**Kick-off: coaxial tube drone with legs**

Rescue teams and site operators need to lift small loads, and look around, in places too tight for ordinary cargo drones: courtyards, shafts, gaps between buildings. We will build them an electric coaxial drone with a tube-shaped body that stands on legs. Plan for 200 a year.

What it must do:
- Carry 4.5 kg. Payload packs are up to 50 mm deep, hang under the body from their own M12 stud, and must fit while the drone stands.
- Weigh no more than 10 kg without payload, so that one person can carry it.
- Hover for 10 minutes with full payload, with thrust in reserve of at least 1.3 times take-off weight.
- Stay inside an 850 mm circle when ready to fly, rotors included.
- Pack without tools into the customers' transport tube, 200 mm bore and 1,150 mm long.
- Stand on a 15° slope with the motors stopped.
- Survive a 3 g landing at full load on two feet.
- Work in dry weather from -10 to +40 °C.
- Charge in place from the customers' chargers: 50.4 V, 4 A, with a 16 mm four-pin aviation plug.
- Carry a fixed camera that looks out sideways, a satellite receiver with a clear view of the sky, and an arming switch that can be reached from outside.

Money: aim for a works cost of 7,000 euros each and no more than 90,000 euros of tooling in the first year.

We are a small precision machining and moulding firm. We have no composite lay-up staff and won't hire any for this job. Tooling money covers ten moulds at most, so each one must earn its place.

**Design reasoning**

**What 13 kg asks of two rotors**

I budget 8.5 kg for the aircraft, so it takes off at 13 kg and needs 128 N of thrust. A 750 mm upper disc leaves 50 mm all round inside the 850 mm circle. Its area is 0.44 m², so ideal hover power is 128^1.5 / √(2 × 1.225 × 0.44), about 1.4 kW. With rotors about 70% efficient that is 2.0 kW at the shafts, and about 2.5 kW from the battery.

Ten minutes at 2.5 kW is 417 Wh, or 520 Wh if a fifth stays in the cells. The charger's 50.4 V fixes twelve lithium cells in series. Two in parallel hold 24 × 3.6 V × 4.5 Ah = 389 Wh, which is too little. Three in parallel hold 583 Wh.

A 3 g landing on two feet puts 13 × 9.81 × 3 / 2 = 191 N on each.

**A mast that stands still**

Two nested shafts driven from below would be the classic coaxial head. But the satellite receiver belongs on top, and its lead would then need a slip ring or a third, fixed tube. I use a fixed hollow mast instead, with one outrunner motor for each rotor, driving directly. Supply, signal and antenna leads run up the bore.

The mast is 304 stainless tube, 17 mm outside and 13.25 mm inside, slotted for the wires and ground. A drum in the middle holds the servos, speed controllers and regulators. A swashplate and a hub follow at each end, which sets the rotors 200 mm apart.

Each rotor needs 2.8 N m in a hover, at 3,200 rpm above and 3,600 below. The motors are rated at 3 N m and 5 N m peak. At 1.5 times hover thrust the torque is 4.2 N m and the lower rotor turns at 3,600 × √1.5 = 4,410 rpm, under its 4,500 limit. The thinner air at +40 °C asks 4% more speed, so there the limit allows only about 1.4 times.

Each bell runs on two 6805 bearings, preloaded by a ring nut. Their outer rings are bonded. A bell 60 °C warmer grows 0.024 mm more than a 37 mm steel ring, so a 0.02 mm press fit would let go.

**Steering with two servos**

Separate grips with thrust bearings would have to feather each blade under its full pull, which I estimate at 0.9 kN in a hover and 1.8 kN at full speed for a long blade. I let the pulls of opposite blades meet in one 7075 yoke that rocks on two pivots. It gives cyclic pitch only, so rotor speed sets climb, and the difference between the rotors sets yaw.

Each servo horn carries one rod up and one down, so both swashplates tilt together and two servos do the work of four. The pitch link leads the long blades by 55°, because blades on offset hinges answer well under a quarter turn late.

Full cyclic asks an estimated 1.1 N m rms of a servo, against 1.2 rated. At 1.5 times hover thrust it would peak at 3.4 N m, against 3.5 at stall, and near stall a servo hardly moves. So the flight controller must cut the cyclic travel as thrust rises, to two thirds at that point; this isn't in the model yet. The load follows the travel, so the peak falls to 3.4 × 2/3 = 2.3 N m. The steering moment follows thrust times travel, 1.5 × 2/3 = 1, so the drone still steers as hard as in a hover.

**Blades without lay-up**

Each hub carries two long blades and two short ones, 35° apart. That makes 1,600 blades a year, and carbon would mean laying up every one by hand. The cost aim and our staff rule that out, so they are moulded in glass-filled nylon.

Nylon alone is too soft at the root of a long blade. Each long blade is therefore moulded round a hardened 420 stainless tang, 4.76 mm thick. At its first locking hole the tang has (7.2 - 3.2) × 4.76 = 19 mm², so 1.8 kN gives 95 MPa from the pull alone; the hole's notch and the bending in the rotor's plane must still be added. The tang also stiffens the blade in the rotor's plane.

The blades hinge on 5 mm shoulder bolts and fold 88° down. An upper long blade is 306 mm long and the rotors are only 200 mm apart, so it would hang into the lower one. Disc springs hold the long blades spread at rest. For packing, the lower rotor is turned until they fold past it.

**Legs: wide on the ground, thin in the tube**

Fixed legs that fit the 200 mm tube would put the feet at most 83 mm from the axis. With the centre of mass estimated at half a metre up, the drone would tip at about 7°. Folding legs, splayed 37.8°, put the feet 357 mm out, and it tips at about 27°.

In the hard landing the lever from foot to pin is 293 mm, so a leg takes 56 N m. The plunger that locks the leg shouldn't carry that. A horn on the socket bears on the fork instead, over 5.3 × 9.8 mm at about 13 mm from the pin: 4.2 kN, or 81 MPa. The 15.9 × 1.6 mm 7075 tube sees 50 N m at the socket's mouth, about 217 MPa. The two lower M3 screws of each fork carry most of the load into the leg ring, about 1.4 kN each or 280 MPa.

**Body, battery and wiring**

Nine 21700 cells form a ring about 88 mm across, with the middle free for leads. Two such bricks sit above the camera bay and two below. The frame is a turned shoulder, a leg ring and two laser-cut plates, joined by eight hexagon tie rods. The shells are covers, but they also take the draw rod's clamping load and steady its lower end.

The four upper panels come from one mould, 800 a year, and one of them gets extra holes for an aerial. Steel cords lace them. The ribbed sleeve is moulded too. The bay shell, belt, mesh band and bottom cap have wells, bosses and side holes that would need slides in a mould, so they are sintered in PA12 without tools. Most machined parts are turned and milled from 6061 and 7075.

The head stands on six rubber isolators. They should put its rocking at 25 to 30 Hz, well under the rotors' speeds. That estimate is still to be tested.

A 10 AWG pair feeds the speed controllers. Three phase wires leave each end of the drum by a plug, loop to the mast, enter it by a slot and run inside it past the swashplate to the stator. Motors, servos, controllers, bearings, ball links, cells, camera and all boards but the power board are bought.

**Building and servicing it**

The drum is built on the mast, then a swashplate and a hub slide on from each end. The shoulder, upper battery, boards, panels, camera bay, deck with the lower battery, and lower covers follow from above to below. One draw rod clamps the lower covers, with a wave spring that follows the plastic as it creeps. Legs and blades come next. The two battery plugs go in last, through a hatch.

**Check against the brief**

- Payload room: met, 67 mm under the fitting for a 50 mm pack.
- Payload of 4.5 kg: to be tested in flight; the power sums above include it.
- 10 kg empty: to be tested on the scales; the budget is 8.5 kg.
- 10 minutes' hover: to be tested; 80% of 583 Wh at 2.5 kW gives 11.
- 1.3 times thrust: to be tested; the motors have torque for 1.5, and speed for about 1.4 at +40 °C.
- 850 mm circle: met, 750 mm over the rotor and 747 mm over the feet.
- Transport tube: met, about 180 mm over the clamp knobs for a 200 mm bore and 1,027 mm long for 1,150, folded by hand.
- 15° slope: to be tested; about 27° on the estimated centre of mass.
- 3 g landing: to be tested; the fork screws are the most heavily loaded.
- -10 to +40 °C: to be tested; lithium cells mustn't charge below 0 °C, so we must ask whether customers charge in the cold; if they do, the battery needs a heater.
- Charger: to be tested; the 5 A socket suits 4 A, but a diode in the charge line keeps the cells a little short of 4.2 V.
- Camera, receiver and switch: met, with the receiver in the top cap and the other two in the bay.
- Cost: not costed; the 7,000 euros each and the 90,000 of tooling both need quotes before release. The design needs eight moulds of the ten allowed. Moulded blades, one panel mould, sintered covers and two servos serve it.

Some weak spots stay open, above all the shaking of the blades. The motors have only 7% in hand in a steady hover, and the servos 9% when full cyclic is held there. Both rest on estimated loads, which must be measured before release; if they prove higher, motors or servos with a higher continuous rating must go in. The blades have no lag hinge and hang 18.5 mm under the pitch axis, so cyclic pitch shakes them in the rotor's plane. A blade that tires would be thrown, so before release sets must run to failure behind a guard, steering hard and with bursts at full speed, which the motors can't hold for long. Customers must then change blades well before the shortest life found. While blades hang, the controller must hold the servos centred, or a tilted yoke could reach one. Apart from a 125 A fuse, nothing trips the battery in flight: the monitors report and the flight controller lands. A full charge at 4 A takes about 3.4 hours, plus the time in which the current tails off.

design.py (build123d, millimetres) builds the pieces and their assembly, and ends with product, the parts list, where each made piece names the folder of its shop programs. Its other words: bodies: what moves as one, the first standing still; joins: how the copies of a body hold; joints: a tree, each at 0 in the pose drawn; stops: copies that meet at the end of a range; loops: pins that close a linkage; springs: their two ends; cables: drawn only; order: each copy with the way it comes from, and how far; show: about six seconds of the product at work; carries: the load of its use; yearly: how many are made in a year; spec: the ratings, loads, sizes and flows of such a product; drives: what moves each axis; tools: tool points with their payload; balances: it walks, flies, swims or balances. Part 1 of 4:

FILE: design.py
"""Coaxial tube drone: two folding rotors on a fixed hollow mast, cyclic pitch by two servos, a laced battery body and four folding legs."""

import math

from build123d import *


# ---------------------------------------------------------------- standards
PITCH = {2.5: 0.45, 3: 0.5, 4: 0.7, 8: 1.25, 12: 1.75}  # ISO 261 coarse threads
CLEAR = {2.5: 2.9, 3: 3.4, 4: 4.5}  # ISO 273 clearance holes
NUT = {4: (7, 3.2), 8: (13, 6.8)}  # ISO 4032: across flats, height
KEY = {2.5: 2, 3: 2.5, 4: 3}  # hexagon sockets of cap screws
DRILL_POINT = 0.3  # height of a 118 degree point, in diameters
EDGE = -0.4  # the usual chamfer of a turned corner
LEAD = -0.6  # lead-in of seats and spigots
MILL_R = 2.5  # inside corners of small milled pieces
SLIP = 0.04  # a slip fit's clearance, off the shaft
PRESS = 0.02  # interference on a pin, by an undersize reamer
BOND = 0.03  # play for retaining compound, where warm aluminium would let go of a pressed steel ring
SOFT_PRESS = 0.3  # interference on a rubber part
BUSH_OVER = 0.03  # a wrapped bush is this much larger than its H7 seat
UP = (Align.CENTER, Align.CENTER, Align.MIN)
DOWN = (Align.CENTER, Align.CENTER, Align.MAX)
OUTWARD = (Align.MIN, Align.CENTER)

# ---------------------------------------------------------------- head; levels count from the middle of the drum
DRUM_Z = 756
HEAD_TURN = 225  # the side that the wire slots face
DRUM_D, DRUM_BORE, DRUM_FACE = 116, 113, 33
PLATE_T, PLATE_RIM, PLATE_HUB_D, PLATE_HUB_H = 4, 1, 25, 7
SWASH_LEVEL, HUB_LEVEL = 62, 100
MAST_D, MAST_BORE, MAST_FOOT, MAST_TOP = 17, 13.25, 567, 862  # ground from 11/16 x 0.083 inch tube
STEM_THREAD, STEM_PITCH, STEM_GRIP = 14, 1, 16
SLOT_W = 8
WIRE_SLOTS = [(-83, -72), (-50, -40.5), (-13, 9), (40.5, 50), (72, 83)]
DOG_D, DOG_L, DOG_HOLE = 2.5, 2, 2.6  # ISO 4028 M4 dog point
MAST_CLIP = (17, 16.2, 1, 1.1, 3.8, 2.3)  # DIN 471: shaft, groove, thickness, slot, lug, back
MOTOR_BEARING = (25, 37, 7)  # 6805
SWASH_BEARING = (35, 47, 7)  # 6807
WRAPPED_BUSH, EYE_BUSH, EYE_FLANGE = (5, 7, 5), (3, 4.5, 3), (7, 0.75)  # ISO 3547: bore, outside, length
BALL_OD, BALL_SPHERE, BALL_W, BALL_RING_W = 30, 25, 14, 10  # GE17 spherical bearing
SPACER_D, SPACER_H = 20, 3

# swashplate, from the centre of its ball
ROD_R = 43
ROD_ANGLES, GUIDE_ANGLE = (-45, 45), 180
STAR_D, STAR_FLANGE, STAR_HUB_D, STAR_WEB_D, STAR_WEB_Z = 96, (2, 6), 36, 60, -1
STAR_RECESS_D, STAR_RECESS_Z, STAR_SEAT_Z, STAR_LIP = 56, 1.5, 2.5, (28, 1.2)
SPOKE_W, SPOKE_Z, NOTCH_W = 9, -3.5, 15
STAR_WINDOWS, STAR_WINDOW_R, STAR_WINDOW_D = (0, 78, 102, 126, 150, -78, -102, -126, -150), 38, 11
DISC_D, DISC_T, DISC_HUB_D, DISC_LIP = 90, 2.5, 53, (44.5, 1.2)
DISC_BEVEL, BEVEL_ARC, BEVEL_TIP = 2, (-60, 70), 0.6  # two bevels on the rim pass under the yoke: size, start and arc, overrun of the cutter
DISC_WINDOWS, DISC_WINDOW_R, DISC_WINDOW_D = (10, 36, 62, 104, 130, 156), 35.5, 13
LINK_R, LINK_BALL_Z, DISC_LUG, DISC_BALANCE_W = 59, 6.5, (7, 9), 20  # windows and a paddle balance the arm and its link
LINK_LEAD = 55  # blades on offset hinges answer well under a quarter turn late
BALL_LINK_L, BALL_LINK_W, BALL_LINK_EYE, BALL_LINK_BALL, BALL_LINK_SHANK = 19, 9, (11.5, 4), 8, 7.5
PUSH_ROD_D, LINK_THREAD, STUD_L, TOMMY_D = 8, 4, 8, 2
GUIDE_D, GUIDE_BORE, GUIDE_L, GUIDE_TOP, GUIDE_BALL, GUIDE_FACE = 7.9, 8, 44.5, 4.5, 4.8, 37
BUSH_D, BUSH_H, BUSH_SEAT = 11.5, 10, 10
EYE_D, EYE_W, EYE_TOP, EYE_FLAT, EYE_PIN = 8, 5, 4, 6.5, (3, 13.8)

# motor and yoke, from the pitch axis
MOTOR_D, RING_BORE, MAGNET_BORE, POLES = 88, 85, 81, 42  # frameless outrunner
STATOR_D, STATOR_BORE, STATOR_Z, STATOR_H, TEETH, COIL_END = 80, 46, -17.5, 11, 36, 2.5
STATOR_SCREW_R, STATOR_SCREWS = 26, (45, 135, 225, 315)
MOTOR_FACE = -20
CARRIER_FLANGE_D, CARRIER_NOSE_D, CARRIER_SHOULDER_D, CARRIER_END, CARRIER_PIN_Z = 59, 25, 28, 5.5, -24
CARRIER_VENTS, CARRIER_VENT_R, CARRIER_VENT_D = (60, 120, 180, 240, 300), 18.5, 6
BEARING_Z, BEARING_PRELOAD = (-15.5, -5), 0.03  # back to back on a rib of the bell; a ring nut clamps their inner rings on a spacer that is this much shorter
NUT_PITCH, RING_NUT_D, RING_NUT_NOTCH = 0.75, 32, (4, 1.5)
BELL_T, BELL_HUB_D, BELL_RIB_D, BELL_SPIGOT_Z, BELL_SPIGOT_BORE = 7, 43, 34.5, -6.3, 79
BELL_WINDOW, BELL_WINDOW_R, BELL_WINDOWS = (12, 19), 30.5, 6
YOKE_BORE, YOKE_RING_D, YOKE_RING_Z, YOKE_FLANGE_D, YOKE_FLANGE_Z, YOKE_R = 95, 100, -18.5, 116, -3.5, 3.5
ARM_W, ARM_T, ARM_WEB_D, SCISSOR = 23, 11, 120, 35
ARM_SIDE_HOLES, SIDE_HOLE_L, BALANCE_D = (59, 70), 5, 3
RING_HOLES = [(turn + half, z) for half in (0, 180) for turn, z in ((35, -7), (50, -15), (65, -7), (80, -7), (100, -7), (112, -15))]
RIM_HOLES, RIM_HOLE_Z = (74, 107, 254, 287), 1
LUG_W, LUG_SLOT, LUG_END = 14, (6.6, 11), 9.5
BALANCE_LUG = (20, 15, 1.5)  # width, end and shift of the lug that balances the first and its link
PIVOT_D, PIVOT_SEAT, PIVOT_STUD, PIVOT_HEAD, PIVOT_SLOT, PIVOT_FACE, PIVOT_PASSAGE = 4.97, 4, 8, (9, 3.5), (1.2, 1.6), 47, 9.3
CROWN_R, CROWN_L, CROWN_SLOPE, CROWN_RUNS = 60, 6, 2.5, (0.5, 0.3)  # the blades' pull twists the yoke by up to 1.4 degrees, and its bushes rock on these crowns
PIVOT_SPACER, PIVOT_PLAY = (5.1, 10), 0.05
THRUST_WASHER, THRUST_PLAY = (5.1, 9, 1), 0.12  # the spinning yoke grows against both washers, which then centre it
SWASH_RANGE, PITCH_RANGE = 10, 13
MOTOR_ROOM_D, MOTOR_SWING, RING_BEVEL = 90, 3.3, 1.5  # with both servos at their ends, the yoke's bore clears the magnet ring, and its edge the rim of the swash disc
ROTOR_TURNS = (25, 5)  # the long blades of the upper and the lower rotor

# blade hinges and blades
HINGE_R, HINGE_DROP, HINGE_PIN = 69, 18.5, 5
FORK_L, FORK_SLOT, FORK_ROOF, ROOF_TILT = 18, 9, 8.6, 3.5
FORK_TOP = HINGE_DROP - ARM_T / 2
FORK_SCREW_X, FORK_DOWEL_X, FORK_HOLE_Y, FORK_DOWEL = -4.5, 5.5, 7.7, (3, 12)
ROOT_L, ROOT_H, ROOT_DRAFT, ROOT_R, ROOT_BORE = 17, 16, 0.1, 7.8, WRAPPED_BUSH[1]
LONG_ROOT_W, SHORT_ROOT_W, WASHER = 7.4, 6.8, (5.3, 10)
DISC_SPRING = (5.2, 15, 0.4)  # 0.95 high when free: 165 N as fitted, and 100 N or more over the tolerances of root and fork
CORE_W, CORE_FLOOR = 1.4, 1.5  # grooves keep the walls of root and neck even
# A steel tang takes a long blade's pull round its bush, and keeps the blade's natural swing in the rotor's plane faster than once a turn
TANG_T, TANG_EYE, TANG_KNEE, TANG_END, TANG_H, TANG_RISE, TANG_R = 4.76, 6, 21, 33, (7.2, 4.4), 0.3, 2
TANG_KEYS, TANG_KEY_D = (16.6, 21.3, 26), 3.2
LONG_CORES, SHORT_CORES = [(0, TANG_END + 1, 48), (4.4, 26, 48), (-4.8, 26, 48)], [(0, -ROOT_L, 17)]  # across the chord, from, to
CORE_SLOPE, CORE_RISE = 19, 0.4
FOLD_UP = 15  # a long blade cones 3 degrees and flaps 9 more at the most
FOLD_DOWN = 88  # a hanging blade keeps 6 mm from the lower swashplate on sloping ground
DROOPS = (3.5, 10, FOLD_DOWN, FOLD_DOWN, 4, -4.5, FOLD_DOWN, FOLD_DOWN)  # as the blades stand: upper long, upper short, lower long, lower short
TRIM_R, TRIM_D, TRIM_FOOT_D, TRIM_H, TRIM_DISC, POST_D, POST_H = 72, 22, 13, 7.5, (21, 4), 12, 11.4


def long_rows(length, more_pitch):
    """Sections of a long blade: span, leading edge, trailing edge, thickness, pitch angle."""
    # in plan it widens round the tang as soon as it leaves the fork
    neck = [(4.5, 3.3, -3.5, 12, 0), (11, 3.9, -4.2, 11.6, 0), (18, 5.3, -5.8, 10.8, 3), (25, 6.5, -7.8, 9.4, 10), (33, 9, -12, 7.5, 19), (43, 14.5, -22, 5.3, 23), (57, 17.5, -27.5, 4.5, 23), (75, 18, -28, 4.2, 22)]
    outer = [(0.15, 17, -26.5, 4, 21), (0.33, 15.5, -24, 3.6, 18), (0.52, 13.5, -21, 3.1, 16), (0.7, 11, -17.5, 2.6, 14), (0.85, 8.5, -14.5, 2.1, 13), (0.94, 5.5, -12, 1.8, 12), (1, 0.5, -9.5, 1.4, 12)]
    return neck + [(75 + share * (length - 75), *sizes, pitch + more_pitch) for share, *sizes, pitch in outer]


def short_rows(length, more_pitch):
    return [(4.5, 3, -3, 8, 0), (12, 3.1, -3.1, 7.4, 0), (16, 5.5, -6, 4.6, 18), (35, 14.5, -19, 4.4, 26), (110, 12.5, -14, 3.4, 22 + more_pitch), (length - 2, 4.5, -5.5, 2, 18 + more_pitch), (length, 3, -4, 1.6, 18 + more_pitch)]


# rows, hand (1 turns anticlockwise seen from above), width of the root, whether it is a short blade (ruled faces, no tang), core grooves
UPPER_LONG = (long_rows(306, -3), 1, LONG_ROOT_W, False, LONG_CORES)
UPPER_SHORT = (short_rows(172, -3), 1, SHORT_ROOT_W, True, SHORT_CORES)
LOWER_LONG = (long_rows(241, 1), -1, LONG_ROOT_W, False, LONG_CORES)
LOWER_SHORT = (short_rows(184, 1), -1, SHORT_ROOT_W, True, SHORT_CORES)

# inside the drum; x points at the servo's own push rods
HORN_L, HORN_SPREAD, HORN_T, SERVO_RANGE = 12, 6, 5, 24
SERVO_L, SERVO_W, SERVO_H, SERVO_TOP, SERVO_NOSE, SPLINE_D = 40.5, 20, 25.5, -11, 10, 5.9
EAR_L, EAR_T, EAR_Y, EAR_PITCH = 54.5, 2.5, -19.5, (48, 10)  # standard servo pattern
SHAFT_X = ROD_R - HORN_L
SERVO_X = SHAFT_X + SERVO_NOSE - SERVO_L / 2
BRACKET_L, BRACKET_T, BRACKET_SCREWS, BRACKET_WINDOW = 56, 6.35, 40, (26, 10, 18.5)
BRACKET_H = 2 * (DRUM_FACE - PLATE_T)
ESC_X, ESC_SIZE, ESC_SCREWS = 29, (22, 44, 12), 34
REGULATOR, REGULATOR_AT = (35, 18, 10), (6, -36.5)
PHASE_SOCKET, PHASE_PLUG = (12, 13), (11.5, 7, 9, 8)  # across and long; the plug's grip, then its nose
ROD_HOLE_D, PHASE_HOLE_R, LEAD_HOLE, DRUM_VENTS = 14, 48, (38, 115), (48, (97, 148, -97, -148))
DRUM_GROMMET, DECK_GROMMET = (12, 9.6, PLATE_T), (7, 5, 6.35)  # hole, bore, panel

# cap
CAP_Z, CAP_H, CAP_D, CAP_SIDE, CAP_NECK_D, CAP_NECK_H = 889, 35, 58, 17, 25, 8
CAP_BORE, CAP_FLOOR, RADOME_D, RADOME_T, STEM_BORE = 52, 20, 55, 2, 6
STEM_D, STEM_FOOT_H, STEM_STEP_H = 14, 3, 7
ANTENNA = (40, 10)

# ---------------------------------------------------------------- body
BODY_D, BODY_BORE, FRAME_D, BAND_D, BAND_H = 110, 105.2, 104.8, 112, 6
LAP, LAP_INNER, LAP_OUTER = 5, 107.4, 107.8
COLLAR_Z, COLLAR_H, COLLAR_D, COLLAR_PIN_Z, COLLAR_GROOVE_Z = 596, 20, 38, 601, 604
COLLAR_PINS, COLLAR_SETS = (-45, 75, 195), (-105, 15, 135)
NECK_D, NECK_TOP = 23, 610
SHOULDER_Z, SHOULDER_SPIGOT, SHOULDER_BORE, SHOULDER_CEILING = 557, 8, 89, 566.5
SHOULDER_HOLE, SHOULDER_RECESS = 25, (38, 577)
# The head stands on six rubber isolators, which damp it and put its rocking at 25 to 30 Hz, well under the rotors' 43 to 75
MOUNT_D, MOUNT_T, MOUNT_HUB, MOUNT_RECESS_D, MOUNT_CLIP_Z = 82, 4, (34, 574), 28, 570.5
ISOLATOR, ISOLATOR_ROOM, ISOLATOR_R, ISOLATOR_COUNT, ISOLATOR_TURN = (6, 10, 15, 3), 2.6, 33, 6, 13  # bore, collar, pad, its free thickness
FERRULE_BORE, FERRULE_T, NECK_SEAL = 4.2, 1, (27, 34, 4)
SHOULDER_CONE = [(28, 587), (58, 577.5), (BAND_D, 573)]
SHELL_SCREW_Z, SHELL_SCREWS, VENT_SCREW = 553.5, (-22, 68, 158, 248), (36, -77)
SHELL_Z, BAY_Z, BELT_Z, MESH_Z, SLEEVE_Z, BASE_Z = 355, 288, 240, 211, 108, 78
TIE_R, TIE_AF, TIE_STUD = 48.6, 6.35, 11
LEG_ANGLES, CORNERS = (0, 90, 180, 270), (45, 135, 225, 315)
RING_Z, RING_H, LEG_RING_BORE = 389, 27, 90.6
KEY_ANGLE, KEY_W, KEY_PLAY, TIE_GUIDE = 135, 6, 0.2, (2, 47, 6, 10)  # keys clock the lower body, and ribs on two tie rods the bay
FLOOR_T, FLOOR_HOLE, DECK_T, WIRE_R, DECK_WINDOW = 3.04, (35, 29), 6.35, 12.2, (34, 20)
BUCKLE_Z, BUCKLE, BUCKLE_SCREW_ANGLE, BUCKLE_PAD, BUCKLE_PAD_W = 511, (36, 21, 3), 7, 1.6, 6
BUCKLE_EAR_T, BUCKLE_BOSS, BUCKLE_EYE = 2, (26, 17), (17.6, 9.6, 5, 2.4)  # eye: across, up, outside, hole
PANEL_ARC, PANEL_DRAFT, AERIAL_PANEL = 89.4, 0.06, 225
HOOP_Z, HOOP_GUIDE_H, LACE_D = 461, 2.2, 1.2
EYELET_Z, EYELET_D, EYELET_H, EYELET_PILOT = (546, 473, HOOP_Z, 449, 372), 5, 1.8, 1.7
GUIDE_SCREWS = ((33, 529), (33, 426), (55, 368))  # angle and height, on each panel
SEAM_W, SEAM_DEEP, SEAM_SPREAD = 1, 0.6, 7
AERIAL_ANGLE, AERIAL_Z, AERIAL_HOLE = 203, (455, 425), 6.5
AERIAL_BUSH = (2.8, 4.3 + SOFT_PRESS, 30)
CAMERA_ANGLE, CAMERA_Z, CAMERA_WELL_D, CAMERA_FLOOR, WELL_WALL = -45, 323, 52, 45, 2.5
BEZEL_D, BEZEL_H, FACE_D, FACE_T, LENS_D, LENS_HOLE, LENS_OUT, CAMERA_SCREWS = 41, 8, 37, 2, 18, 18.5, 71, 27
CAMERA_BODY = (32, 22, 14)
CAMERA_RIM = (60, 0.5)
BUTTON_ANGLE, PORT_Z, BUTTON_WELL_D, BUTTON_FLOOR, BUTTON_D = -135, 327, 24, 52.5, 16
CHARGE_ANGLE, CHARGE_WELL_D, CHARGE_FLOOR = 45, 28, 46
CHARGE_D, CHARGE_FRONT, CHARGE_BACK, CHARGE_CUPS, CHARGE_PINS_R = 16, 11.5, 7.5, 4.5, 3.8  # GX16 socket
STATIC_PORT_D, FRONT = 12, -90
HATCH_ANGLE, HATCH, HATCH_OPENING, HATCH_LEDGE, HATCH_SCREW_Z = 135, (52, 46), (46, 32), (3, 2), 19.5  # over the battery plugs
VIDEO_AERIAL, VIDEO_AERIAL_ANGLES, VIDEO_SOCKET_R = (10, 36, 0.3), (30, 210), 16  # one on each side of the stack
BELT_SEAM_Z, BELT_SLOT = 262, (20, 4)
MESH_ROWS, MESH_COLUMNS, MESH_HOLE, MESH_STEP = 7, 64, 2.6, 3.2
SLEEVE_D, SLEEVE_R, SLEEVE_FLOOR, SLEEVE_HOLE = 111.2, 7, 3, 70
SLEEVE_FOOT = (110, 103.2)  # outside and bore at the floor: the draft of its mould
FLUTES, FLUTE, FLUTE_FLANK, FLUTE_Z, FLUTE_TURN = 16, (40, 9, 1.5), 36, (180.5, 139.5), -74
BASE_D, BASE_FOOT_D, BASE_SIDE, BASE_BOSS_D, BASE_WALL = 85, 72, 11, 28, 3
BASE_RIBS, BASE_VENT_ANGLE, LOCK_ANGLE, LOCK_Z, LOCK_R = (-125, -5, 115), -78, -35, 92, 41.5
FITTING_D, FITTING_H, FITTING_STEM, PLUG_D, PLUG_H, PAYLOAD_THREAD = 36, 11, (16, 22), 30, 10, 12
PLUG_AF = 27
STEM_FLATS, SPANNER_HOLES = (14, 10), (3, 4, 24)  # across flats and from which height; diameter, depth and pitch
CAP_SPRING = (18, 24, 4.5)  # 9 long when free: it keeps 150 N on the plastic shells as they creep or cool
DRAW_ROD = (8, 210, 296)  # thread, length, top

# battery and boards
CELL_D, CELL_L, CELLS, CELL_R = 21.55, 70, 9, 33.1  # 21700, at its largest over the sleeve
HOLDER_D, HOLDER_COLLAR, HOLDER_BORE, HOLDER_LIP, HOLDER_DEEP, HOLDER_DRAFT = 86, 24, 30, 1.5, 6, 0.09
BUS_W, BUS_T, TAB_ANGLE, TAP_ANGLE = 10, 0.46, 120, -90
POWER_TAB, SENSE_TAB = (TAB_ANGLE, 10, 8), (TAP_ANGLE, 12, 3)  # angle, radius of its end, width
INSULATOR_D, INSULATOR_T, LINER_WALL, LINER_DEEP = 88, 0.8, 1, 5
BRICK_H = CELL_L + 2 * HOLDER_LIP
BRICK_PITCH = BRICK_H + INSULATOR_T
STUD_R, BATTERY_STUD_L, BATTERY_STUD_FOOT, BATTERY_TURN = 18.4, 168, 13, 45
MONITOR_D, MONITOR_HOLE, MONITOR_PLUG, MONITOR_LANE, BOARD_T = 64, 29, 23, 30, 1.6
XT90, XT90_NOSE, XT90_PINS, XT90_R, XT90_ANGLES = (21, 10, 16), (18.6, 7.6, 8), (4.4, 11), 32, (117, 63)  # the upper module's, then the lower one's
STACK_PITCH, STANDOFF_H, STANDOFF_AF, STACK_BOARD, STACK_PLUG, POWER_BOARD_D = 30.5, 15, 5.5, 36, 14.5, 88
STACK_R = STACK_PITCH / math.sqrt(2)
FLIGHT_CHIPS = [(0, 0, 14, 14, 1.6), (0, STACK_PLUG, 14, 5, 4), (0, -STACK_PLUG, 14, 5, 4), (13, 0, 5, 14, 4), (-STACK_PLUG, 8.5, 5, 6, 4), (-12, -4, 4, 4, 1)]  # x, y, length, width, height
RADIO_CHIPS = [(0, 0, 20, 16, 3), (0, STACK_PLUG, 10, 5, 4), (-STACK_PLUG, 0, 5, 5, 4)]
VIDEO_CHIPS = [(0, 0, 22, 22, 5), (0, STACK_PLUG, 10, 5, 4), (0, -STACK_PLUG, 10, 5, 4)]
VIDEO_CHIPS += [(VIDEO_SOCKET_R * math.cos(math.radians(turn)), VIDEO_SOCKET_R * math.sin(math.radians(turn)), 3, 3, 2.5) for turn in VIDEO_AERIAL_ANGLES]

# legs, from their pins
LEG_PIN_R, LEG_PIN_Z, LEG_PIN_D, LEG_SPLAY, LEG_OFFSET = 63.5, 385, 5, 37.8, 6
LEG_FOLD = LEG_SPLAY + 1.38  # a folded tube lies against the foot of the ribbed sleeve
LEG_FORK_W, LEG_FORK_SLOT, LEG_FORK_FACE, LEG_FORK_Z, LEG_FORK_ROOF, LEG_FORK_R, WING_R = 18, 10, 7, (-8, 30), 10.7, 6, 3.5
WING_T, WING_Z, WING_ANGLE, WING_SCREW_ANGLE, WING_SCREW_Z = 3.5, 5, 21, 16.5, (10.5, 24.5)
WING_W = BODY_D * math.sin(math.radians(WING_ANGLE)) + 2
TONGUE_R, TONGUE_W, TONGUE_BACK, STOP_TOP = 10, 9.8, 8.2, 16
SOCKET_D, SOCKET_Z, SOCKET_FLOOR, SOCKET_BORE = 24, (-40, -13), -16, 15.95
BOSS_X, BOSS_Z, BOSS_D, BOSS_W, SLIT_W, SLIT_SAW_D, SLIT_SAW_X = LEG_OFFSET + 12.5, -27, 10, 22, 1.5, 32, LEG_OFFSET + 22
KNOB_D, KNOB_L, KNOB_SEAT = 12, 12, 7.5
TUBE_D, TUBE_WALL = 15.875, 1.6
FOOT_D, FOOT_TOP_D, FOOT_H, FOOT_BORE, FOOT_FLOOR = 33, 26, 29, 15.5, -4
FOOT_REACH = (LEG_PIN_Z + LEG_OFFSET * math.sin(math.radians(LEG_SPLAY)) - FOOT_D / 2) / math.cos(math.radians(LEG_SPLAY))
TUBE_L = FOOT_REACH - FOOT_FLOOR + SOCKET_FLOOR
PLUNGER_BORE, PLUNGER_TOP, PLUNGER_TIP, PLUNGER_IN, PLUNGER_LIFT, PLUNGER_ROOF = 6, 22.3, 3.8, 2.5, 2.9, 28.3
PLUNGER_TAIL = 3  # guided in the top of the fork, and greased
LOCK_HOLE, BUTTON_Z, BUTTON_PIN, BUTTON_SLOT = (4, 2.8), 19.6, (2.5, 14), 3.2
THUMB_W, THUMB_Z, THUMB_T, THUMB_RIBS = 16, (16.6, 26), (6.5, 4), 3  # a ribbed slider that reaches past the horn of the leg
SPRING_D, SPRING_WIRE, SPRING_FREE = 5.4, 0.4, 8.5


# ---------------------------------------------------------------- helpers
def polar(radius, angle, z=0):
    return Vector(radius * math.cos(math.radians(angle)), radius * math.sin(math.radians(angle)), z)


def radial(angle, radius, z=0):
    """A place on a cylinder: its z points outward, its y up."""
    return Location(Plane(polar(radius, angle, z), x_dir=polar(1, angle + 90), z_dir=polar(1, angle)))


def half_section(*corners):
    """The sketch of a turned piece through corners (diameter, z, edge); a positive edge is a radius, a negative one a chamfer."""
    with BuildSketch(Plane.XZ) as sketch:
        Polygon(*[(d / 2, z) for d, z, *_ in corners], align=None)
        for d, z, edge in (corner for corner in corners if len(corner) == 3):
            vertex = sketch.vertices().sort_by_distance((d / 2, z, 0))[0]
            fillet(vertex, edge) if edge > 0 else chamfer(vertex, -edge)
    return sketch.sketch


def corners_on(sketch, diameter):
    """The corners where an outline leaves a circle about the origin."""
    return sketch.vertices().filter_by(lambda v: abs(math.hypot(v.X, v.Y) - diameter / 2) < 1e-4 and abs(v.Y) > 1e-4)


def drilled(d, depth):
    """A blind hole with the drill's point, from z = 0 down."""
    with BuildPart() as hole:
        revolve(half_section((0, 0), (0, -depth - DRILL_POINT * d), (d, -depth), (d, 0)), Axis.Z)
    return hole.part


def core_depth(thread, depth):
    return depth + 2 * PITCH[thread]


def tapped(thread, depth):
    """A blind thread with its core hole, from z = 0 down."""
    with BuildPart() as hole:
        Cylinder(thread / 2, depth, align=DOWN)
        add(drilled(round(thread - PITCH[thread] + 1e-6, 1), core_depth(thread, depth)))
    return hole.part


def stud(thread, root, tip, pitch=None):
    """Corners of a turned thread with its relief, from the shoulder at root to the axis at tip."""
    pitch = pitch or PITCH[thread]
    way, relief = math.copysign(1, tip - root), round(thread - 1.4 * pitch, 1)
    width = 1.3 if pitch < 1 else 2 if pitch < 1.5 else 3.15
    return [(relief, root), (relief, root + way * width), (thread, root + way * width), (thread, tip, -0.7 * pitch), (0, tip)]


def sleeve(bore, outer, length, edge=-0.2):
    with BuildPart() as part:
        revolve(half_section((bore, 0, edge), (outer, 0, edge), (outer, length, edge), (bore, length, edge)), Axis.Z)
    return part.part


# ---------------------------------------------------------------- bought parts
def screw(head, thread, length):
    """An ISO 4762 cap, ISO 7380 button or ISO 10642 countersunk screw."""
    shank = [(0, -length), (thread, -length, -0.12 * thread)]
    top = {"cap": thread, "button": 0.55 * thread, "countersunk": 0}[head]
    with BuildPart() as part:
        if head == "cap":
            d = {2.5: 4.5, 3: 5.5, 4: 7}[thread]
            revolve(half_section(*shank, (thread, 0), (d, 0), (d, top, -0.1 * thread), (0, top)), Axis.Z)
        elif head == "button":
            d = 1.9 * thread
            revolve(half_section(*shank, (thread, 0), (d, 0), (d, 0.15 * top), (0.8 * d, 0.8 * top, 0.4 * thread), (0.42 * d, top), (0, top)), Axis.Z)
        else:
            revolve(half_section(*shank, (thread, -0.62 * thread), (2.24 * thread, 0), (0, 0)), Axis.Z)
        with BuildSketch(Plane.XY.offset(top)):
            RegularPolygon((KEY[thread] - 0.5 * (head != "cap")) / 2, 6, major_radius=False)
        extrude(amount=-0.45 * thread, mode=Mode.SUBTRACT)
    return part.part


def set_screw(length, dog=0):
    """An M4 set screw: ISO 4026, or ISO 4028 with a dog point."""
    point = [(0, -length), (DOG_D, -length, -0.2), (DOG_D, dog - length)] if dog else [(0, -length)]
    with BuildPart() as part:
        revolve(half_section(*point, (4, dog - length, -0.45), (4, 0), (0, 0)), Axis.Z)
        with BuildSketch():
            RegularPolygon(1, 6, major_radius=False)
        extrude(amount=-2, mode=Mode.SUBTRACT)
    return part.part


def tapping_screw(length):
    with BuildPart() as part:
        revolve(half_section((0, -length), (0.4, -length), (2.2, 1.76 - length), (2.2, 0), (4.2, 0), (4.2, 1.8, 0.8), (0, 1.8)), Axis.Z)
        with Locations((0, 0, 1.8)):
            Box(2.2, 0.6, 2, mode=Mode.SUBTRACT)
            Box(0.6, 2.2, 2, mode=Mode.SUBTRACT)
    return part.part


def nut(thread, nylon=0):
    flats, height = NUT[thread]
    with BuildPart() as part:
        with BuildSketch():
            RegularPolygon(flats / 2, 6, major_radius=False)
        extrude(amount=height)
        if nylon:
            revolve(half_section((0, height), (flats - 0.4, height), (flats - 0.4, height + nylon, 0.6), (0, height + nylon)), Axis.Z)
        Hole(thread / 2)
    return part.part


def pin(d, length):
    """A dowel pin or a threaded rod, from z = 0 up."""
    with BuildPart() as part:
        Cylinder(d / 2, length, align=UP)
        chamfer(part.edges().filter_by(GeomType.CIRCLE), 0.1 * d)
    return part.part


def threaded_rod(thread, length):
    with BuildPart() as part:
        Cylinder(thread / 2, length, align=DOWN)
        chamfer(part.edges().filter_by(GeomType.CIRCLE), 0.08 * thread)
    return part.part


def washer(bore, outer, thickness):
    with BuildPart() as part:
        Cylinder(outer / 2, thickness, align=UP)
        Hole(bore / 2)
    return part.part


def circlip(sizes):
    d, groove, thickness, _, lug, back = sizes
    with BuildPart() as part:
        with BuildSketch():
            Circle(groove / 2 + back)
            Circle(groove / 2, mode=Mode.SUBTRACT)
            with PolarLocations(groove / 2 + lug / 2 + 0.05, 2, 180 - 15, 60):
                Circle(lug / 2 - 0.1)
                Circle(lug / 5, mode=Mode.SUBTRACT)
            Rectangle(d, d / 10, align=(Align.MAX, Align.CENTER), mode=Mode.SUBTRACT)
        extrude(amount=thickness)
    return part.part


def flanged(bore, body, flange, thickness, length):
    """A bush with its flange above z = 0 and a length of body below."""
    with BuildPart() as part:
        revolve(half_section((bore, -length), (body, -length, -0.3), (body, 0), (flange, 0), (flange, thickness), (bore, thickness)), Axis.Z)
    return part.part


def bearing_ring(sizes, outer):
    """One ring of a sealed ball bearing; the outer one takes in the balls and seals."""
    bore, d, width = sizes
    split = bore + 0.32 * (d - bore)
    with BuildPart() as part:
        if outer:
            land = d - 0.32 * (d - bore)
            revolve(half_section((split + 0.1, 0.3), (land, 0.3), (land, 0), (d, 0, -0.3), (d, width, -0.3), (land, width), (land, width - 0.3), (split + 0.1, width - 0.3)), Axis.Z)
        else:
            revolve(half_section((bore, 0, -0.2), (split, 0), (split, width), (bore, width, -0.2)), Axis.Z)
    return part.part


def make_swash_ball():
    with BuildPart() as part:
        Sphere(BALL_SPHERE / 2)
        Cylinder(BALL_SPHERE, BALL_W, mode=Mode.INTERSECT)
        Hole(MAST_D / 2)
    return part.part


def make_swash_ball_race():
    with BuildPart() as part:
        Cylinder(BALL_OD / 2, BALL_RING_W)
        chamfer(part.edges().filter_by(GeomType.CIRCLE), 0.4)
        Sphere(BALL_SPHERE / 2 + 0.04, mode=Mode.SUBTRACT)
    return part.part


def make_ball_link():
    eye, width = BALL_LINK_EYE
    with BuildPart() as part:
        Cylinder(eye / 2, width, rotation=(90, 0, 0))
        revolve(half_section((0, -BALL_LINK_L), (BALL_LINK_SHANK, -BALL_LINK_L, EDGE), (BALL_LINK_SHANK, -8), (width - 0.4, -4.6), (0, -4.6)), Axis.Z)
        Sphere(BALL_LINK_BALL / 2 + 0.04, mode=Mode.SUBTRACT)
        with Locations((0, 0, -BALL_LINK_L)):
            Cylinder(LINK_THREAD / 2, STUD_L + 2, align=UP, mode=Mode.SUBTRACT)
    return part.part


def make_link_ball():
    with BuildPart() as part:
        Sphere(BALL_LINK_BALL / 2, rotation=(90, 0, 0))
        Cylinder(2.5, BALL_LINK_W, rotation=(90, 0, 0))
        Cylinder(1.53, BALL_LINK_W, rotation=(90, 0, 0), mode=Mode.SUBTRACT)
    return part.part


def make_guide_stud():
    reach = ROD_R - GUIDE_FACE
    with BuildPart() as part:
        revolve(half_section((0, -5), (3, -5, -0.35), (3, 0), (4.6, 0), (4.6, 1.2), (2.6, 2), (2.6, reach), (0, reach)), Axis.Z)
        with Locations((0, 0, reach)):
            Sphere(GUIDE_BALL / 2)
        with BuildSketch(Plane.XY.offset(reach + 0.5)):
            RegularPolygon(1, 6, major_radius=False)
        extrude(amount=3, mode=Mode.SUBTRACT)
    return part.part


def make_blade_bolt():
    with BuildPart() as part:
        shoulder = HINGE_PIN - SLIP
        revolve(half_section((0, -ARM_W - 6.5), (4, -ARM_W - 6.5, -0.5), (4, 0.2 - ARM_W), (shoulder, 0.2 - ARM_W, EDGE), (shoulder, 0), (10, 0), (10, 2.8, 1.6), (0, 2.8)), Axis.Z)
        with BuildSketch(Plane.XY.offset(2.8)):
            RegularPolygon(1.5, 6, major_radius=False)
        extrude(amount=-2.2, mode=Mode.SUBTRACT)
    return part.part


def make_disc_spring():
    (bore, outer, thickness), high = DISC_SPRING, FORK_SLOT - LONG_ROOT_W - 1
    with BuildPart() as part:
        revolve(half_section((bore, 0), (outer, high - thickness), (outer, high), (bore, thickness)), Axis.Z)
    return part.part


def stator_teeth():
    with BuildSketch() as sketch:
        Circle(STATOR_D / 2)
        Circle(STATOR_D / 2 - 1, mode=Mode.SUBTRACT)
        with PolarLocations(STATOR_D / 2, TEETH, 180 / TEETH):
            Rectangle(4, 1.4, mode=Mode.SUBTRACT)
        with PolarLocations(CARRIER_FLANGE_D / 2 - 1, TEETH):
            Rectangle((STATOR_D - CARRIER_FLANGE_D) / 2 + 0.5, 2.4, align=OUTWARD)
        Circle(CARRIER_FLANGE_D / 2)
        Circle(STATOR_BORE / 2, mode=Mode.SUBTRACT)
    return sketch.sketch


def make_stator():
    with BuildPart() as part:
        extrude(stator_teeth(), STATOR_H)
        with Locations(*[polar(STATOR_SCREW_R, turn) for turn in STATOR_SCREWS]):
            Cylinder(1.5, 8, align=UP, mode=Mode.SUBTRACT)
    return part.part


def make_winding():
    inner, length = CARRIER_FLANGE_D / 2 + 1, 7.8
    with BuildPart() as coil:
        with BuildSketch(Plane.YZ.offset(inner)):
            with Locations((0, STATOR_H / 2)):
                RectangleRounded(4.9, STATOR_H + 2 * COIL_END, 2)
                Rectangle(2.4, STATOR_H, mode=Mode.SUBTRACT)
        extrude(amount=length)
    with BuildPart() as part:
        with PolarLocations(0, TEETH):
            add(coil.part)
        revolve(half_section((2 * inner - 1, 0.3 - COIL_END), (2 * inner + 2, 0.3 - COIL_END), (2 * inner + 2, -0.6), (2 * inner - 1, -0.6)), Axis.Z)  # the phase ring
    return part.part


def make_magnet_ring():
    with BuildPart() as part:
        revolve(half_section((RING_BORE, MOTOR_FACE), (MOTOR_D, MOTOR_FACE, EDGE), (MOTOR_D, -BELL_T / 2), (RING_BORE, -BELL_T / 2)), Axis.Z)
        with BuildSketch(Plane.XY.offset(STATOR_Z)):
            with PolarLocations(MAGNET_BORE / 2, POLES):
                Rectangle((RING_BORE - MAGNET_BORE) / 2 + 0.2, 5, align=OUTWARD)
        extrude(amount=STATOR_H)
    return part.part


def make_servo_case():
    with BuildPart() as part:
        with BuildSketch(Plane.XZ.offset(-SERVO_TOP)):
            with Locations((SERVO_X - SHAFT_X, 0)):
                RectangleRounded(SERVO_L, SERVO_W, 1.5)
        extrude(amount=SERVO_H)
        with BuildSketch(Plane.XZ.offset(-EAR_Y)):
            with Locations((SERVO_X - SHAFT_X, 0)):
                RectangleRounded(EAR_L, SERVO_W - 1, 2)
                with GridLocations(*EAR_PITCH, 2, 2):
                    Circle(1.6, mode=Mode.SUBTRACT)
        extrude(amount=-EAR_T)
        with Locations(radial(90, SERVO_TOP)):
            Cylinder(SPLINE_D / 2 + 0.04, 8, align=DOWN, mode=Mode.SUBTRACT)
    return part.part


def make_servo_shaft():
    with BuildPart() as part:
        with Locations(radial(90, SERVO_TOP - 7.9)):
            Cylinder(SPLINE_D / 2, 11.9, align=UP)
        with Locations(radial(90, SERVO_TOP + 4)):
            Cylinder(1.5, 6, align=DOWN, mode=Mode.SUBTRACT)
    return part.part


def make_servo_horn():
    face = -BALL_LINK_W / 2
    with BuildPart() as part:
        with BuildSketch(Plane.XZ.offset(-face)):
            Circle(5)
            Polygon((0, -4), (HORN_L, -3), (HORN_L, 3), (0, 4), align=None)
            with Locations((HORN_L, 0)):
                SlotCenterToCenter(2 * HORN_SPREAD, 7, rotation=90)
                with GridLocations(0, 2 * HORN_SPREAD, 1, 2):
                    Circle(1.5, mode=Mode.SUBTRACT)
        extrude(amount=HORN_T)
        with Locations(radial(90, SERVO_TOP + 0.5)):
            Cylinder(5, 3, align=UP)
            Cylinder(SPLINE_D / 2, 3.5, align=UP, mode=Mode.SUBTRACT)
            Hole(1.6)
    return part.part


def make_speed_controller():
    wide, long, high = ESC_SIZE
    with BuildPart() as part:
        with BuildSketch():
            RectangleRounded(wide, long, 2)
        extrude(amount=-high / 2 - 1)  # heat spreader, transistors and board
        with Locations((-2, 0, -high / 2 - 1)):
            Box(8, 8, 1.2, align=DOWN)
        with Locations((0, 0, 3 - high)):
            with GridLocations(0, long - 10, 1, 2):
                Cylinder(3, wide - 6, rotation=(0, 90, 0))  # capacitors
        with GridLocations(0, ESC_SCREWS, 1, 2):
            Cylinder(1.5, 5.5, align=DOWN, mode=Mode.SUBTRACT)
    return part.part


def make_regulator():
    with BuildPart() as part:
        with BuildSketch():
            RectangleRounded(*REGULATOR[:2], 2)
        extrude(amount=-REGULATOR[2])
    return part.part


def make_phase_socket():
    (d, length), (*_, nose_d, nose_l) = PHASE_SOCKET, PHASE_PLUG
    with BuildPart() as part:
        revolve(half_section((0, -length), (d - SLIP, -length, EDGE), (d - SLIP, 0), (nose_d, 0, EDGE), (nose_d, -nose_l), (0, -nose_l)), Axis.Z)
    return part.part


def make_phase_plug():
    d, length, nose_d, nose_l = PHASE_PLUG
    with BuildPart() as part:
        revolve(half_section((0, -nose_l), (nose_d + PRESS, -nose_l, LEAD), (nose_d + PRESS, 0), (d, 0), (d, length, 1), (0, length)), Axis.Z)
    return part.part


def keyed_outline(length, width):
    """The outline of an XT90: two cut corners keep the poles right."""
    with BuildSketch() as sketch:
        Rectangle(length, width)
        chamfer(sketch.vertices().group_by(Axis.X)[-1], width / 4)
    return sketch.sketch


def make_battery_socket():
    with BuildPart() as part:
        extrude(keyed_outline(*XT90[:2]), -XT90[2])
        extrude(Pos(0, 0, -XT90[2]) * keyed_outline(*XT90_NOSE[:2]), XT90_NOSE[2], mode=Mode.SUBTRACT)
        with GridLocations(XT90_PINS[1], 0, 2, 1):
            Cylinder(XT90_PINS[0] / 2, BOARD_T + 1, align=UP)
    return part.part


def make_battery_plug():
    with BuildPart() as part:
        extrude(keyed_outline(*XT90[:2]), -XT90[2])
        extrude(keyed_outline(*[size + PRESS for size in XT90_NOSE[:2]]), XT90_NOSE[2])
    return part.part


def make_video_aerial():
    wide, long, thick = VIDEO_AERIAL
    with BuildPart() as part:
        Cylinder(BODY_BORE / 2, long)
        Hole(BODY_BORE / 2 - thick)
        Box(BODY_D, wide, long, align=(Align.MIN, Align.CENTER, Align.CENTER), mode=Mode.INTERSECT)
    return part.part


def make_antenna():
    with BuildPart() as part:
        Cylinder(ANTENNA[0] / 2, ANTENNA[1] - 4, align=UP)
        with BuildSketch(Plane.XY.offset(ANTENNA[1] - 4)):
            RectangleRounded(25, 25, 3)  # ceramic patch
        extrude(amount=4)
    return part.part


def make_cell():
    with BuildPart() as part:
        Cylinder(CELL_D / 2, CELL_L)
        chamfer(part.edges().filter_by(GeomType.CIRCLE), 0.5)
    return part.part


def make_monitor_board():
    with BuildPart() as part:
        with BuildSketch():
            Circle(MONITOR_D / 2)
            Circle(MONITOR_HOLE / 2, mode=Mode.SUBTRACT)
            with PolarLocations(STUD_R, 2):
                Circle(CLEAR[4] / 2, mode=Mode.SUBTRACT)
        extrude(amount=BOARD_T)
        with Locations((0, 0, BOARD_T)):
            with PolarLocations(MONITOR_PLUG, 2, 90):
                Box(6, 16, 5, align=UP)  # plugs of the seven taps
            with PolarLocations(MONITOR_PLUG + 2, 1, MONITOR_LANE):
                Box(5, 10, 5, align=UP)  # plug of the lead to the power board
            with PolarLocations(MONITOR_PLUG, 3, 140, 270):
                Box(7, 7, 1.5, align=UP)
    return part.part


def stack_board(*chips):
    """A board on the 30.5 mm square pattern, with its chips and plugs as (x, y, length, width, height)."""
    with BuildPart() as part:
        with BuildSketch():
            RectangleRounded(STACK_BOARD, STACK_BOARD, 3)
            with GridLocations(STACK_PITCH, STACK_PITCH, 2, 2):
                Circle(1.6, mode=Mode.SUBTRACT)
        extrude(amount=BOARD_T)
        for x, y, *size in chips:
            with Locations((x, y, BOARD_T)):
                Box(*size, align=UP)
    return part.part


def standoff(male):
    with BuildPart() as part:
        Cylinder(0.59 * STANDOFF_AF, STANDOFF_H, align=UP)
        chamfer(part.edges().filter_by(GeomType.CIRCLE), 0.08 * STANDOFF_AF)
        with BuildSketch():
            RegularPolygon(STANDOFF_AF / 2, 6, major_radius=False, rotation=30)
        extrude(amount=STANDOFF_H, mode=Mode.INTERSECT)
        if male:
            revolve(half_section((0, -6), (3, -6, -0.3), (3, -0.75), (2.35, -0.75), (2.35, 0), (0, 0)), Axis.Z)
        with Locations((0, 0, STANDOFF_H)):
            Cylinder(1.5, 6 if male else STANDOFF_H, align=DOWN, mode=Mode.SUBTRACT)
    return part.part


def make_camera():
    reach = LENS_OUT - CAMERA_FLOOR + WELL_WALL
    with BuildPart() as part:
        with BuildSketch():
            RectangleRounded(*CAMERA_BODY[:2], 3)
        extrude(amount=-CAMERA_BODY[2])
        barrel = [(0, 0), (LENS_D, 0), (LENS_D, reach - 14, EDGE), (14, reach - 14), (14, reach - 9), (LENS_D, reach - 9, EDGE), (LENS_D, reach, -1)]
        revolve(half_section(*barrel, (13, reach), (11, reach - 1.2), (8, reach - 1.2), (5, reach - 0.4), (0, reach - 0.2)), Axis.Z)
        with GridLocations(CAMERA_SCREWS, 0, 2, 1):
            Cylinder(1.25, 7, align=DOWN, mode=Mode.SUBTRACT)
    return part.part


def make_arming_button():
    with BuildPart() as part:
        revolve(half_section((0, -26), (14, -26), (14, -15), (BUTTON_D, -15), (BUTTON_D, 0), (18, 0), (18, 2, -0.8), (12.4, 2), (12.4, 1), (12, 1), (12, 2.3, 0.25), (0, 2.3)), Axis.Z)
        with Locations((0, 0, -26)):
            with GridLocations(4, 0, 3, 1):
                Box(0.5, 2.8, 7, align=DOWN)
    return part.part


def make_charge_socket():
    with BuildPart() as part:
        flange = [(0, -CHARGE_BACK), (CHARGE_D, -CHARGE_BACK), (CHARGE_D, -2.5), (19, -2.5), (19, 0), (CHARGE_D, 0)]
        revolve(half_section(*flange, (CHARGE_D, CHARGE_FRONT, EDGE), (13.2, CHARGE_FRONT), (13.2, 1), (0, 1)), Axis.Z)
        with Locations((0, 6.6, 1)):
            Box(2.2, 1.2, CHARGE_FRONT, align=UP, mode=Mode.SUBTRACT)  # keyway
        with BuildSketch(Plane.XY.offset(-CHARGE_BACK - CHARGE_CUPS)):
            with PolarLocations(CHARGE_PINS_R, 4, 45):
                Circle(0.75)
        extrude(amount=CHARGE_CUPS + CHARGE_BACK + CHARGE_FRONT - 2)
    return part.part


def panel_nut(d, foot, height):
    with BuildPart() as part:
        with BuildSketch(Plane.XY.offset(foot)):
            RegularPolygon(d / 2 + 1, 6, major_radius=False)
            Circle(d / 2 + 0.04, mode=Mode.SUBTRACT)
        extrude(amount=height)
    return part.part


def grommet(hole, bore, panel):
    with BuildPart() as part:
        revolve(half_section((bore, -panel), (hole + SOFT_PRESS, -panel, -0.4), (hole + SOFT_PRESS, 0), (hole + 2, 0), (hole + 2, 1, 0.4), (bore, 1, 0.5)), Axis.Z)
    return part.part


def make_insert():
    with BuildPart() as part:
        Cylinder(2.5, 8, align=DOWN)
        Hole(2)
    return part.part


# ---------------------------------------------------------------- mast and cap
MAST_L = MAST_TOP - MAST_FOOT
MAST_MID = DRUM_Z - MAST_FOOT
CLIP_LEVEL = SWASH_LEVEL - BALL_W / 2 - SPACER_H
MAST_GROOVES = [MOUNT_CLIP_Z - MAST_FOOT - MAST_CLIP[3], MAST_MID - CLIP_LEVEL, MAST_MID + CLIP_LEVEL - MAST_CLIP[3]]
PIN_LEVELS = (DRUM_FACE + PLATE_HUB_H / 2, HUB_LEVEL + CARRIER_PIN_Z)
MAST_HOLES = [radial(turn, MAST_D / 2, MAST_MID + way * level) for level in PIN_LEVELS for way in (1, -1) for turn in (90, 270)]
MAST_HOLES += [radial(turn - HEAD_TURN, MAST_D / 2, COLLAR_PIN_Z - MAST_FOOT) for turn in COLLAR_PINS]
MAST_THREAD_L = STEM_GRIP + 2

def make_mast():
    with BuildPart() as part:
        top = [(MAST_D, MAST_L, EDGE), (STEM_THREAD, MAST_L), (STEM_THREAD, MAST_L - MAST_THREAD_L), (MAST_BORE, MAST_L - MAST_THREAD_L)]
        revolve(half_section((MAST_BORE, 0), (MAST_D, 0, EDGE), *top), Axis.Z)
        for z in MAST_GROOVES:
            with Locations((0, 0, z)):
                add(washer(MAST_CLIP[1], MAST_D + 1, MAST_CLIP[3]), mode=Mode.SUBTRACT)
        with BuildSketch(Plane.YZ):
            for low, high in WIRE_SLOTS:
                with Locations((0, MAST_MID + (low + high) / 2)):
                    RectangleRounded(SLOT_W, high - low, MILL_R)
        extrude(amount=MAST_D, mode=Mode.SUBTRACT)
        with Locations(*MAST_HOLES):
            Hole(DOG_HOLE / 2, 3)
    return part.part


def make_cap_stem():
    top = CAP_Z - MAST_TOP
    lower, upper = stud(STEM_THREAD, 0, -STEM_GRIP, STEM_PITCH), stud(STEM_THREAD, top, top + STEM_GRIP, STEM_PITCH)
    with BuildPart() as part:
        foot = [(MAST_D, 0, EDGE), (MAST_D, STEM_FOOT_H, EDGE), (STEM_D, STEM_FOOT_H)]
        step = [(STEM_D, top - STEM_STEP_H), (MAST_D, top - STEM_STEP_H, EDGE), (MAST_D, top, EDGE)]
        revolve(half_section(*lower[::-1], *foot, *step, *upper), Axis.Z)
        Hole(STEM_BORE / 2)
    return part.part


def make_cap():
    with BuildPart() as part:
        outside = [(CAP_NECK_D, 0, LEAD), (CAP_NECK_D, CAP_NECK_H + 1), (CAP_D, CAP_H - CAP_SIDE, 1), (CAP_D, CAP_H, 0.8)]
        inside = [(RADOME_D, CAP_H), (RADOME_D, CAP_H - RADOME_T), (CAP_BORE, CAP_H - RADOME_T), (CAP_BORE, CAP_FLOOR), (STEM_THREAD, CAP_FLOOR), (STEM_THREAD, 0)]
        revolve(half_section(*outside, *inside), Axis.Z)
    return part.part


def make_radome():
    with BuildPart() as part:
        Cylinder(RADOME_D / 2 - 0.15, RADOME_T, align=UP)
    return part.part


# ---------------------------------------------------------------- motors and hubs
CARRIER_TIP = SWASH_LEVEL + BALL_W / 2 - HUB_LEVEL
NUT_Z = BEARING_Z[1] + MOTOR_BEARING[2]
BEARING_SPACER_H = BEARING_Z[1] - BEARING_Z[0] - MOTOR_BEARING[2] - BEARING_PRELOAD
CARRIER_PINS = [radial(turn, CARRIER_NOSE_D / 2, CARRIER_PIN_Z) for turn in (90, 270)]
PIVOTS = [radial(turn, MOTOR_D / 2) for turn in (0, 180)]
PIVOT_SEATS = [place * Pos(0, 0, -PIVOT_SEAT) for place in PIVOTS]
PIVOT_THREAD_L, PIVOT_SPACER_L = PIVOT_STUD + 2, PIVOT_FACE - MOTOR_D / 2 - PIVOT_PLAY
CROWN_Z = PIVOT_FACE + WRAPPED_BUSH[2] / 2 - MOTOR_D / 2 + PIVOT_SEAT
PIVOT_L = CROWN_Z + WRAPPED_BUSH[2] / 2 + THRUST_WASHER[2] + THRUST_PLAY


def make_carrier():
    seat = MOTOR_BEARING[0]
    with BuildPart() as part:
        nose = [(MAST_D + SLIP, CARRIER_TIP, EDGE), (SPACER_D, CARRIER_TIP), (SPACER_D, CARRIER_TIP + 3), (CARRIER_NOSE_D, CARRIER_TIP + 3, EDGE), (CARRIER_NOSE_D, MOTOR_FACE)]
        flange = [(CARRIER_FLANGE_D, MOTOR_FACE, EDGE), (CARRIER_FLANGE_D, STATOR_Z), (STATOR_BORE - SLIP, STATOR_Z), (STATOR_BORE - SLIP, STATOR_Z + 1, -0.3), (CARRIER_SHOULDER_D, STATOR_Z + 1)]
        journal = [(CARRIER_SHOULDER_D, BEARING_Z[0]), (seat, BEARING_Z[0]), (seat, NUT_Z - 1), *stud(seat, NUT_Z - 1, CARRIER_END, NUT_PITCH)[:-1]]
        revolve(half_section(*nose, *flange, *journal, (MAST_D + SLIP, CARRIER_END, EDGE)), Axis.Z)
        with Locations((0, 0, STATOR_Z)):
            Box(CARRIER_FLANGE_D, SLOT_W, CARRIER_NOSE_D, align=(Align.MIN, Align.CENTER, Align.MAX), mode=Mode.SUBTRACT)  # the phase wires are potted in it, flush with the flange
        with Locations(*[polar(STATOR_SCREW_R, turn) for turn in STATOR_SCREWS]):
            Hole(CLEAR[3] / 2)
        with Locations(*[polar(CARRIER_VENT_R, turn) for turn in CARRIER_VENTS]):
            Hole(CARRIER_VENT_D / 2)
        with Locations(*CARRIER_PINS):
            Hole(2, 5)
    return part.part


def make_bearing_spacer():
    return sleeve(MOTOR_BEARING[0] + 0.1, CARRIER_SHOULDER_D, BEARING_SPACER_H)


def make_bearing_nut():
    wide, deep = RING_NUT_NOTCH
    with BuildPart() as part:
        add(washer(MOTOR_BEARING[0], RING_NUT_D, CARRIER_END - NUT_Z))
        chamfer(part.edges().filter_by(GeomType.CIRCLE).group_by(SortBy.RADIUS)[-1], 0.3)
        with BuildSketch():
            with PolarLocations(RING_NUT_D / 2, 4):
                RectangleRounded(2 * deep, wide, 0.85)
        extrude(amount=CARRIER_END - NUT_Z, mode=Mode.SUBTRACT)
    return part.part


def make_bell():
    seat, (foot, rib_top) = MOTOR_BEARING[1] + BOND, BEARING_Z
    rib_foot = foot + MOTOR_BEARING[2]
    with BuildPart() as part:
        rim = [(BELL_SPIGOT_BORE, -BELL_T / 2), (BELL_SPIGOT_BORE, BELL_SPIGOT_Z), (RING_BORE - SLIP, BELL_SPIGOT_Z, EDGE), (RING_BORE - SLIP, -BELL_T / 2), (MOTOR_D, -BELL_T / 2), (MOTOR_D, BELL_T / 2, LEAD)]
        bore = [(seat, BELL_T / 2, LEAD), (seat, rib_top), (BELL_RIB_D, rib_top), (BELL_RIB_D, rib_foot), (seat, rib_foot), (seat, foot, LEAD)]
        revolve(half_section((BELL_HUB_D, foot, EDGE), (BELL_HUB_D, -BELL_T / 2), *rim, *bore), Axis.Z)
        with BuildSketch():
            with PolarLocations(BELL_WINDOW_R, BELL_WINDOWS, 180 / BELL_WINDOWS):
                RectangleRounded(*BELL_WINDOW, 4)
        extrude(amount=BELL_T, both=True, mode=Mode.SUBTRACT)
        with Locations(*PIVOT_SEATS):
            Cylinder(WRAPPED_BUSH[0] / 2, 2 * PIVOT_SEAT, align=UP, mode=Mode.SUBTRACT)
            add(tapped(4, PIVOT_THREAD_L), mode=Mode.SUBTRACT)
    return part.part


ARM_END = HINGE_R + FORK_L / 2
ARMS = (0, 180, -SCISSOR, 180 - SCISSOR)  # two long blades, two short ones
ARM_SIDES = (90, 90, -90, -90)  # the side of each arm that faces away from its neighbour
ARM_SCREWS = [(Rot(0, 0, turn) * Pos(HINGE_R + FORK_SCREW_X, side * FORK_HOLE_Y)).position for turn in ARMS for side in (1, -1)]
ARM_DOWELS = [(Rot(0, 0, turn) * Pos(HINGE_R + FORK_DOWEL_X, side * FORK_HOLE_Y)).position for turn in ARMS for side in (1, -1)]
TRIM_HOLES = [polar(TRIM_R, turn) for turn in ARMS[2:]]
SIDE_HOLES = [Rot(0, 0, turn) * Pos(x, 0) * radial(side, ARM_W / 2 + 1) for turn, side in zip(ARMS, ARM_SIDES) for x in ARM_SIDE_HOLES]
BALANCE_HOLES = [radial(turn, YOKE_RING_D / 2, z) for turn, z in RING_HOLES]
FLANGE_HOLES = [radial(turn, YOKE_FLANGE_D / 2, RIM_HOLE_Z) for turn in RIM_HOLES]
PIVOT_BORES = [radial(turn, ARM_END) for turn in ARMS[:2]]
LINK_AT = polar(LINK_R, LINK_LEAD)
LUG_HOLE, LUG_HOLE_L = Pos(LINK_AT) * radial(0, LUG_W / 2), LUG_W + 1


def yoke_arms(hub_d):
    """The four arms and the webs between them, blended into a circle."""
    with BuildSketch() as sketch:
        for turn in (0, -SCISSOR):
            Rectangle(2 * ARM_END, ARM_W, rotation=turn)
        with BuildSketch(mode=Mode.PRIVATE) as web:
            Rectangle(2 * ARM_END, ARM_W, rotation=-SCISSOR / 2)
            Circle(ARM_WEB_D / 2, mode=Mode.INTERSECT)
        add(web.sketch)
        Circle(hub_d / 2)
        fillet(corners_on(sketch, hub_d) + corners_on(sketch, ARM_WEB_D), YOKE_R)
    return sketch.sketch


def yoke_openings():
    """The bore, with room for the motor to swing and a flat at each pivot, and the slot of the pitch eye."""
    with BuildSketch() as sketch:
        Circle(YOKE_BORE / 2)
        with Locations((0, MOTOR_SWING), (0, -MOTOR_SWING)):
            Circle(MOTOR_ROOM_D / 2)
        Rectangle(2 * PIVOT_FACE, YOKE_BORE + 1, mode=Mode.INTERSECT)
        with Locations(LINK_AT):
            RectangleRounded(*LUG_SLOT, 2.1)
    return sketch.sketch


def make_yoke():
    """The flange ties opposite blades together; a long one pulls 0.9 kN in a hover and 1.8 kN at full speed."""
    balance_w, balance_end, balance_shift = BALANCE_LUG
    with BuildPart() as part:
        with BuildSketch(Plane.XY.offset(YOKE_FLANGE_Z)) as flange:
            add(yoke_arms(YOKE_FLANGE_D))
            with Locations((LINK_AT.X, 0)):
                Rectangle(LUG_W, LINK_AT.Y + LUG_END, align=(Align.CENTER, Align.MIN))
            with Locations((-LINK_AT.X - balance_shift, 0)):
                Rectangle(balance_w, LINK_AT.Y + balance_end, align=(Align.CENTER, Align.MAX))
            fillet(corners_on(flange, YOKE_FLANGE_D).filter_by(lambda v: v.X * v.Y > 0 and abs(v.Y) > ARM_W), YOKE_R)
        extrude(amount=ARM_T / 2 - YOKE_FLANGE_Z)
        extrude(yoke_arms(YOKE_RING_D), ARM_T / 2, both=True)
        Cylinder(YOKE_RING_D / 2, -YOKE_RING_Z, align=DOWN)
        extrude(yoke_openings(), -YOKE_RING_Z, both=True, mode=Mode.SUBTRACT)
        with Locations((0, 0, YOKE_RING_Z)):
            Cone(YOKE_BORE / 2 + RING_BEVEL, YOKE_BORE / 2 - BEVEL_TIP, RING_BEVEL + BEVEL_TIP, align=UP, mode=Mode.SUBTRACT)
        with Locations(*ARM_SCREWS):
            Hole(CLEAR[4] / 2)
        with Locations(*ARM_DOWELS):
            Hole(FORK_DOWEL[0] / 2 + 0.015)
        with Locations(*TRIM_HOLES):
            Hole(2)
        with Locations(*PIVOT_BORES):
            Hole(PIVOT_PASSAGE / 2, ARM_END - PIVOT_FACE - WRAPPED_BUSH[2])
            Hole(WRAPPED_BUSH[1] / 2, ARM_END - MOTOR_D / 2)
        with Locations(*SIDE_HOLES, *FLANGE_HOLES):
            add(drilled(BALANCE_D, SIDE_HOLE_L), mode=Mode.SUBTRACT)
        with Locations(*BALANCE_HOLES):
            Hole(BALANCE_D / 2, 3)
        with Locations(LUG_HOLE):
            add(drilled(EYE_PIN[0] - PRESS, LUG_HOLE_L), mode=Mode.SUBTRACT)
    return part.part


def make_pivot_spacer():
    return sleeve(*PIVOT_SPACER, PIVOT_SPACER_L)
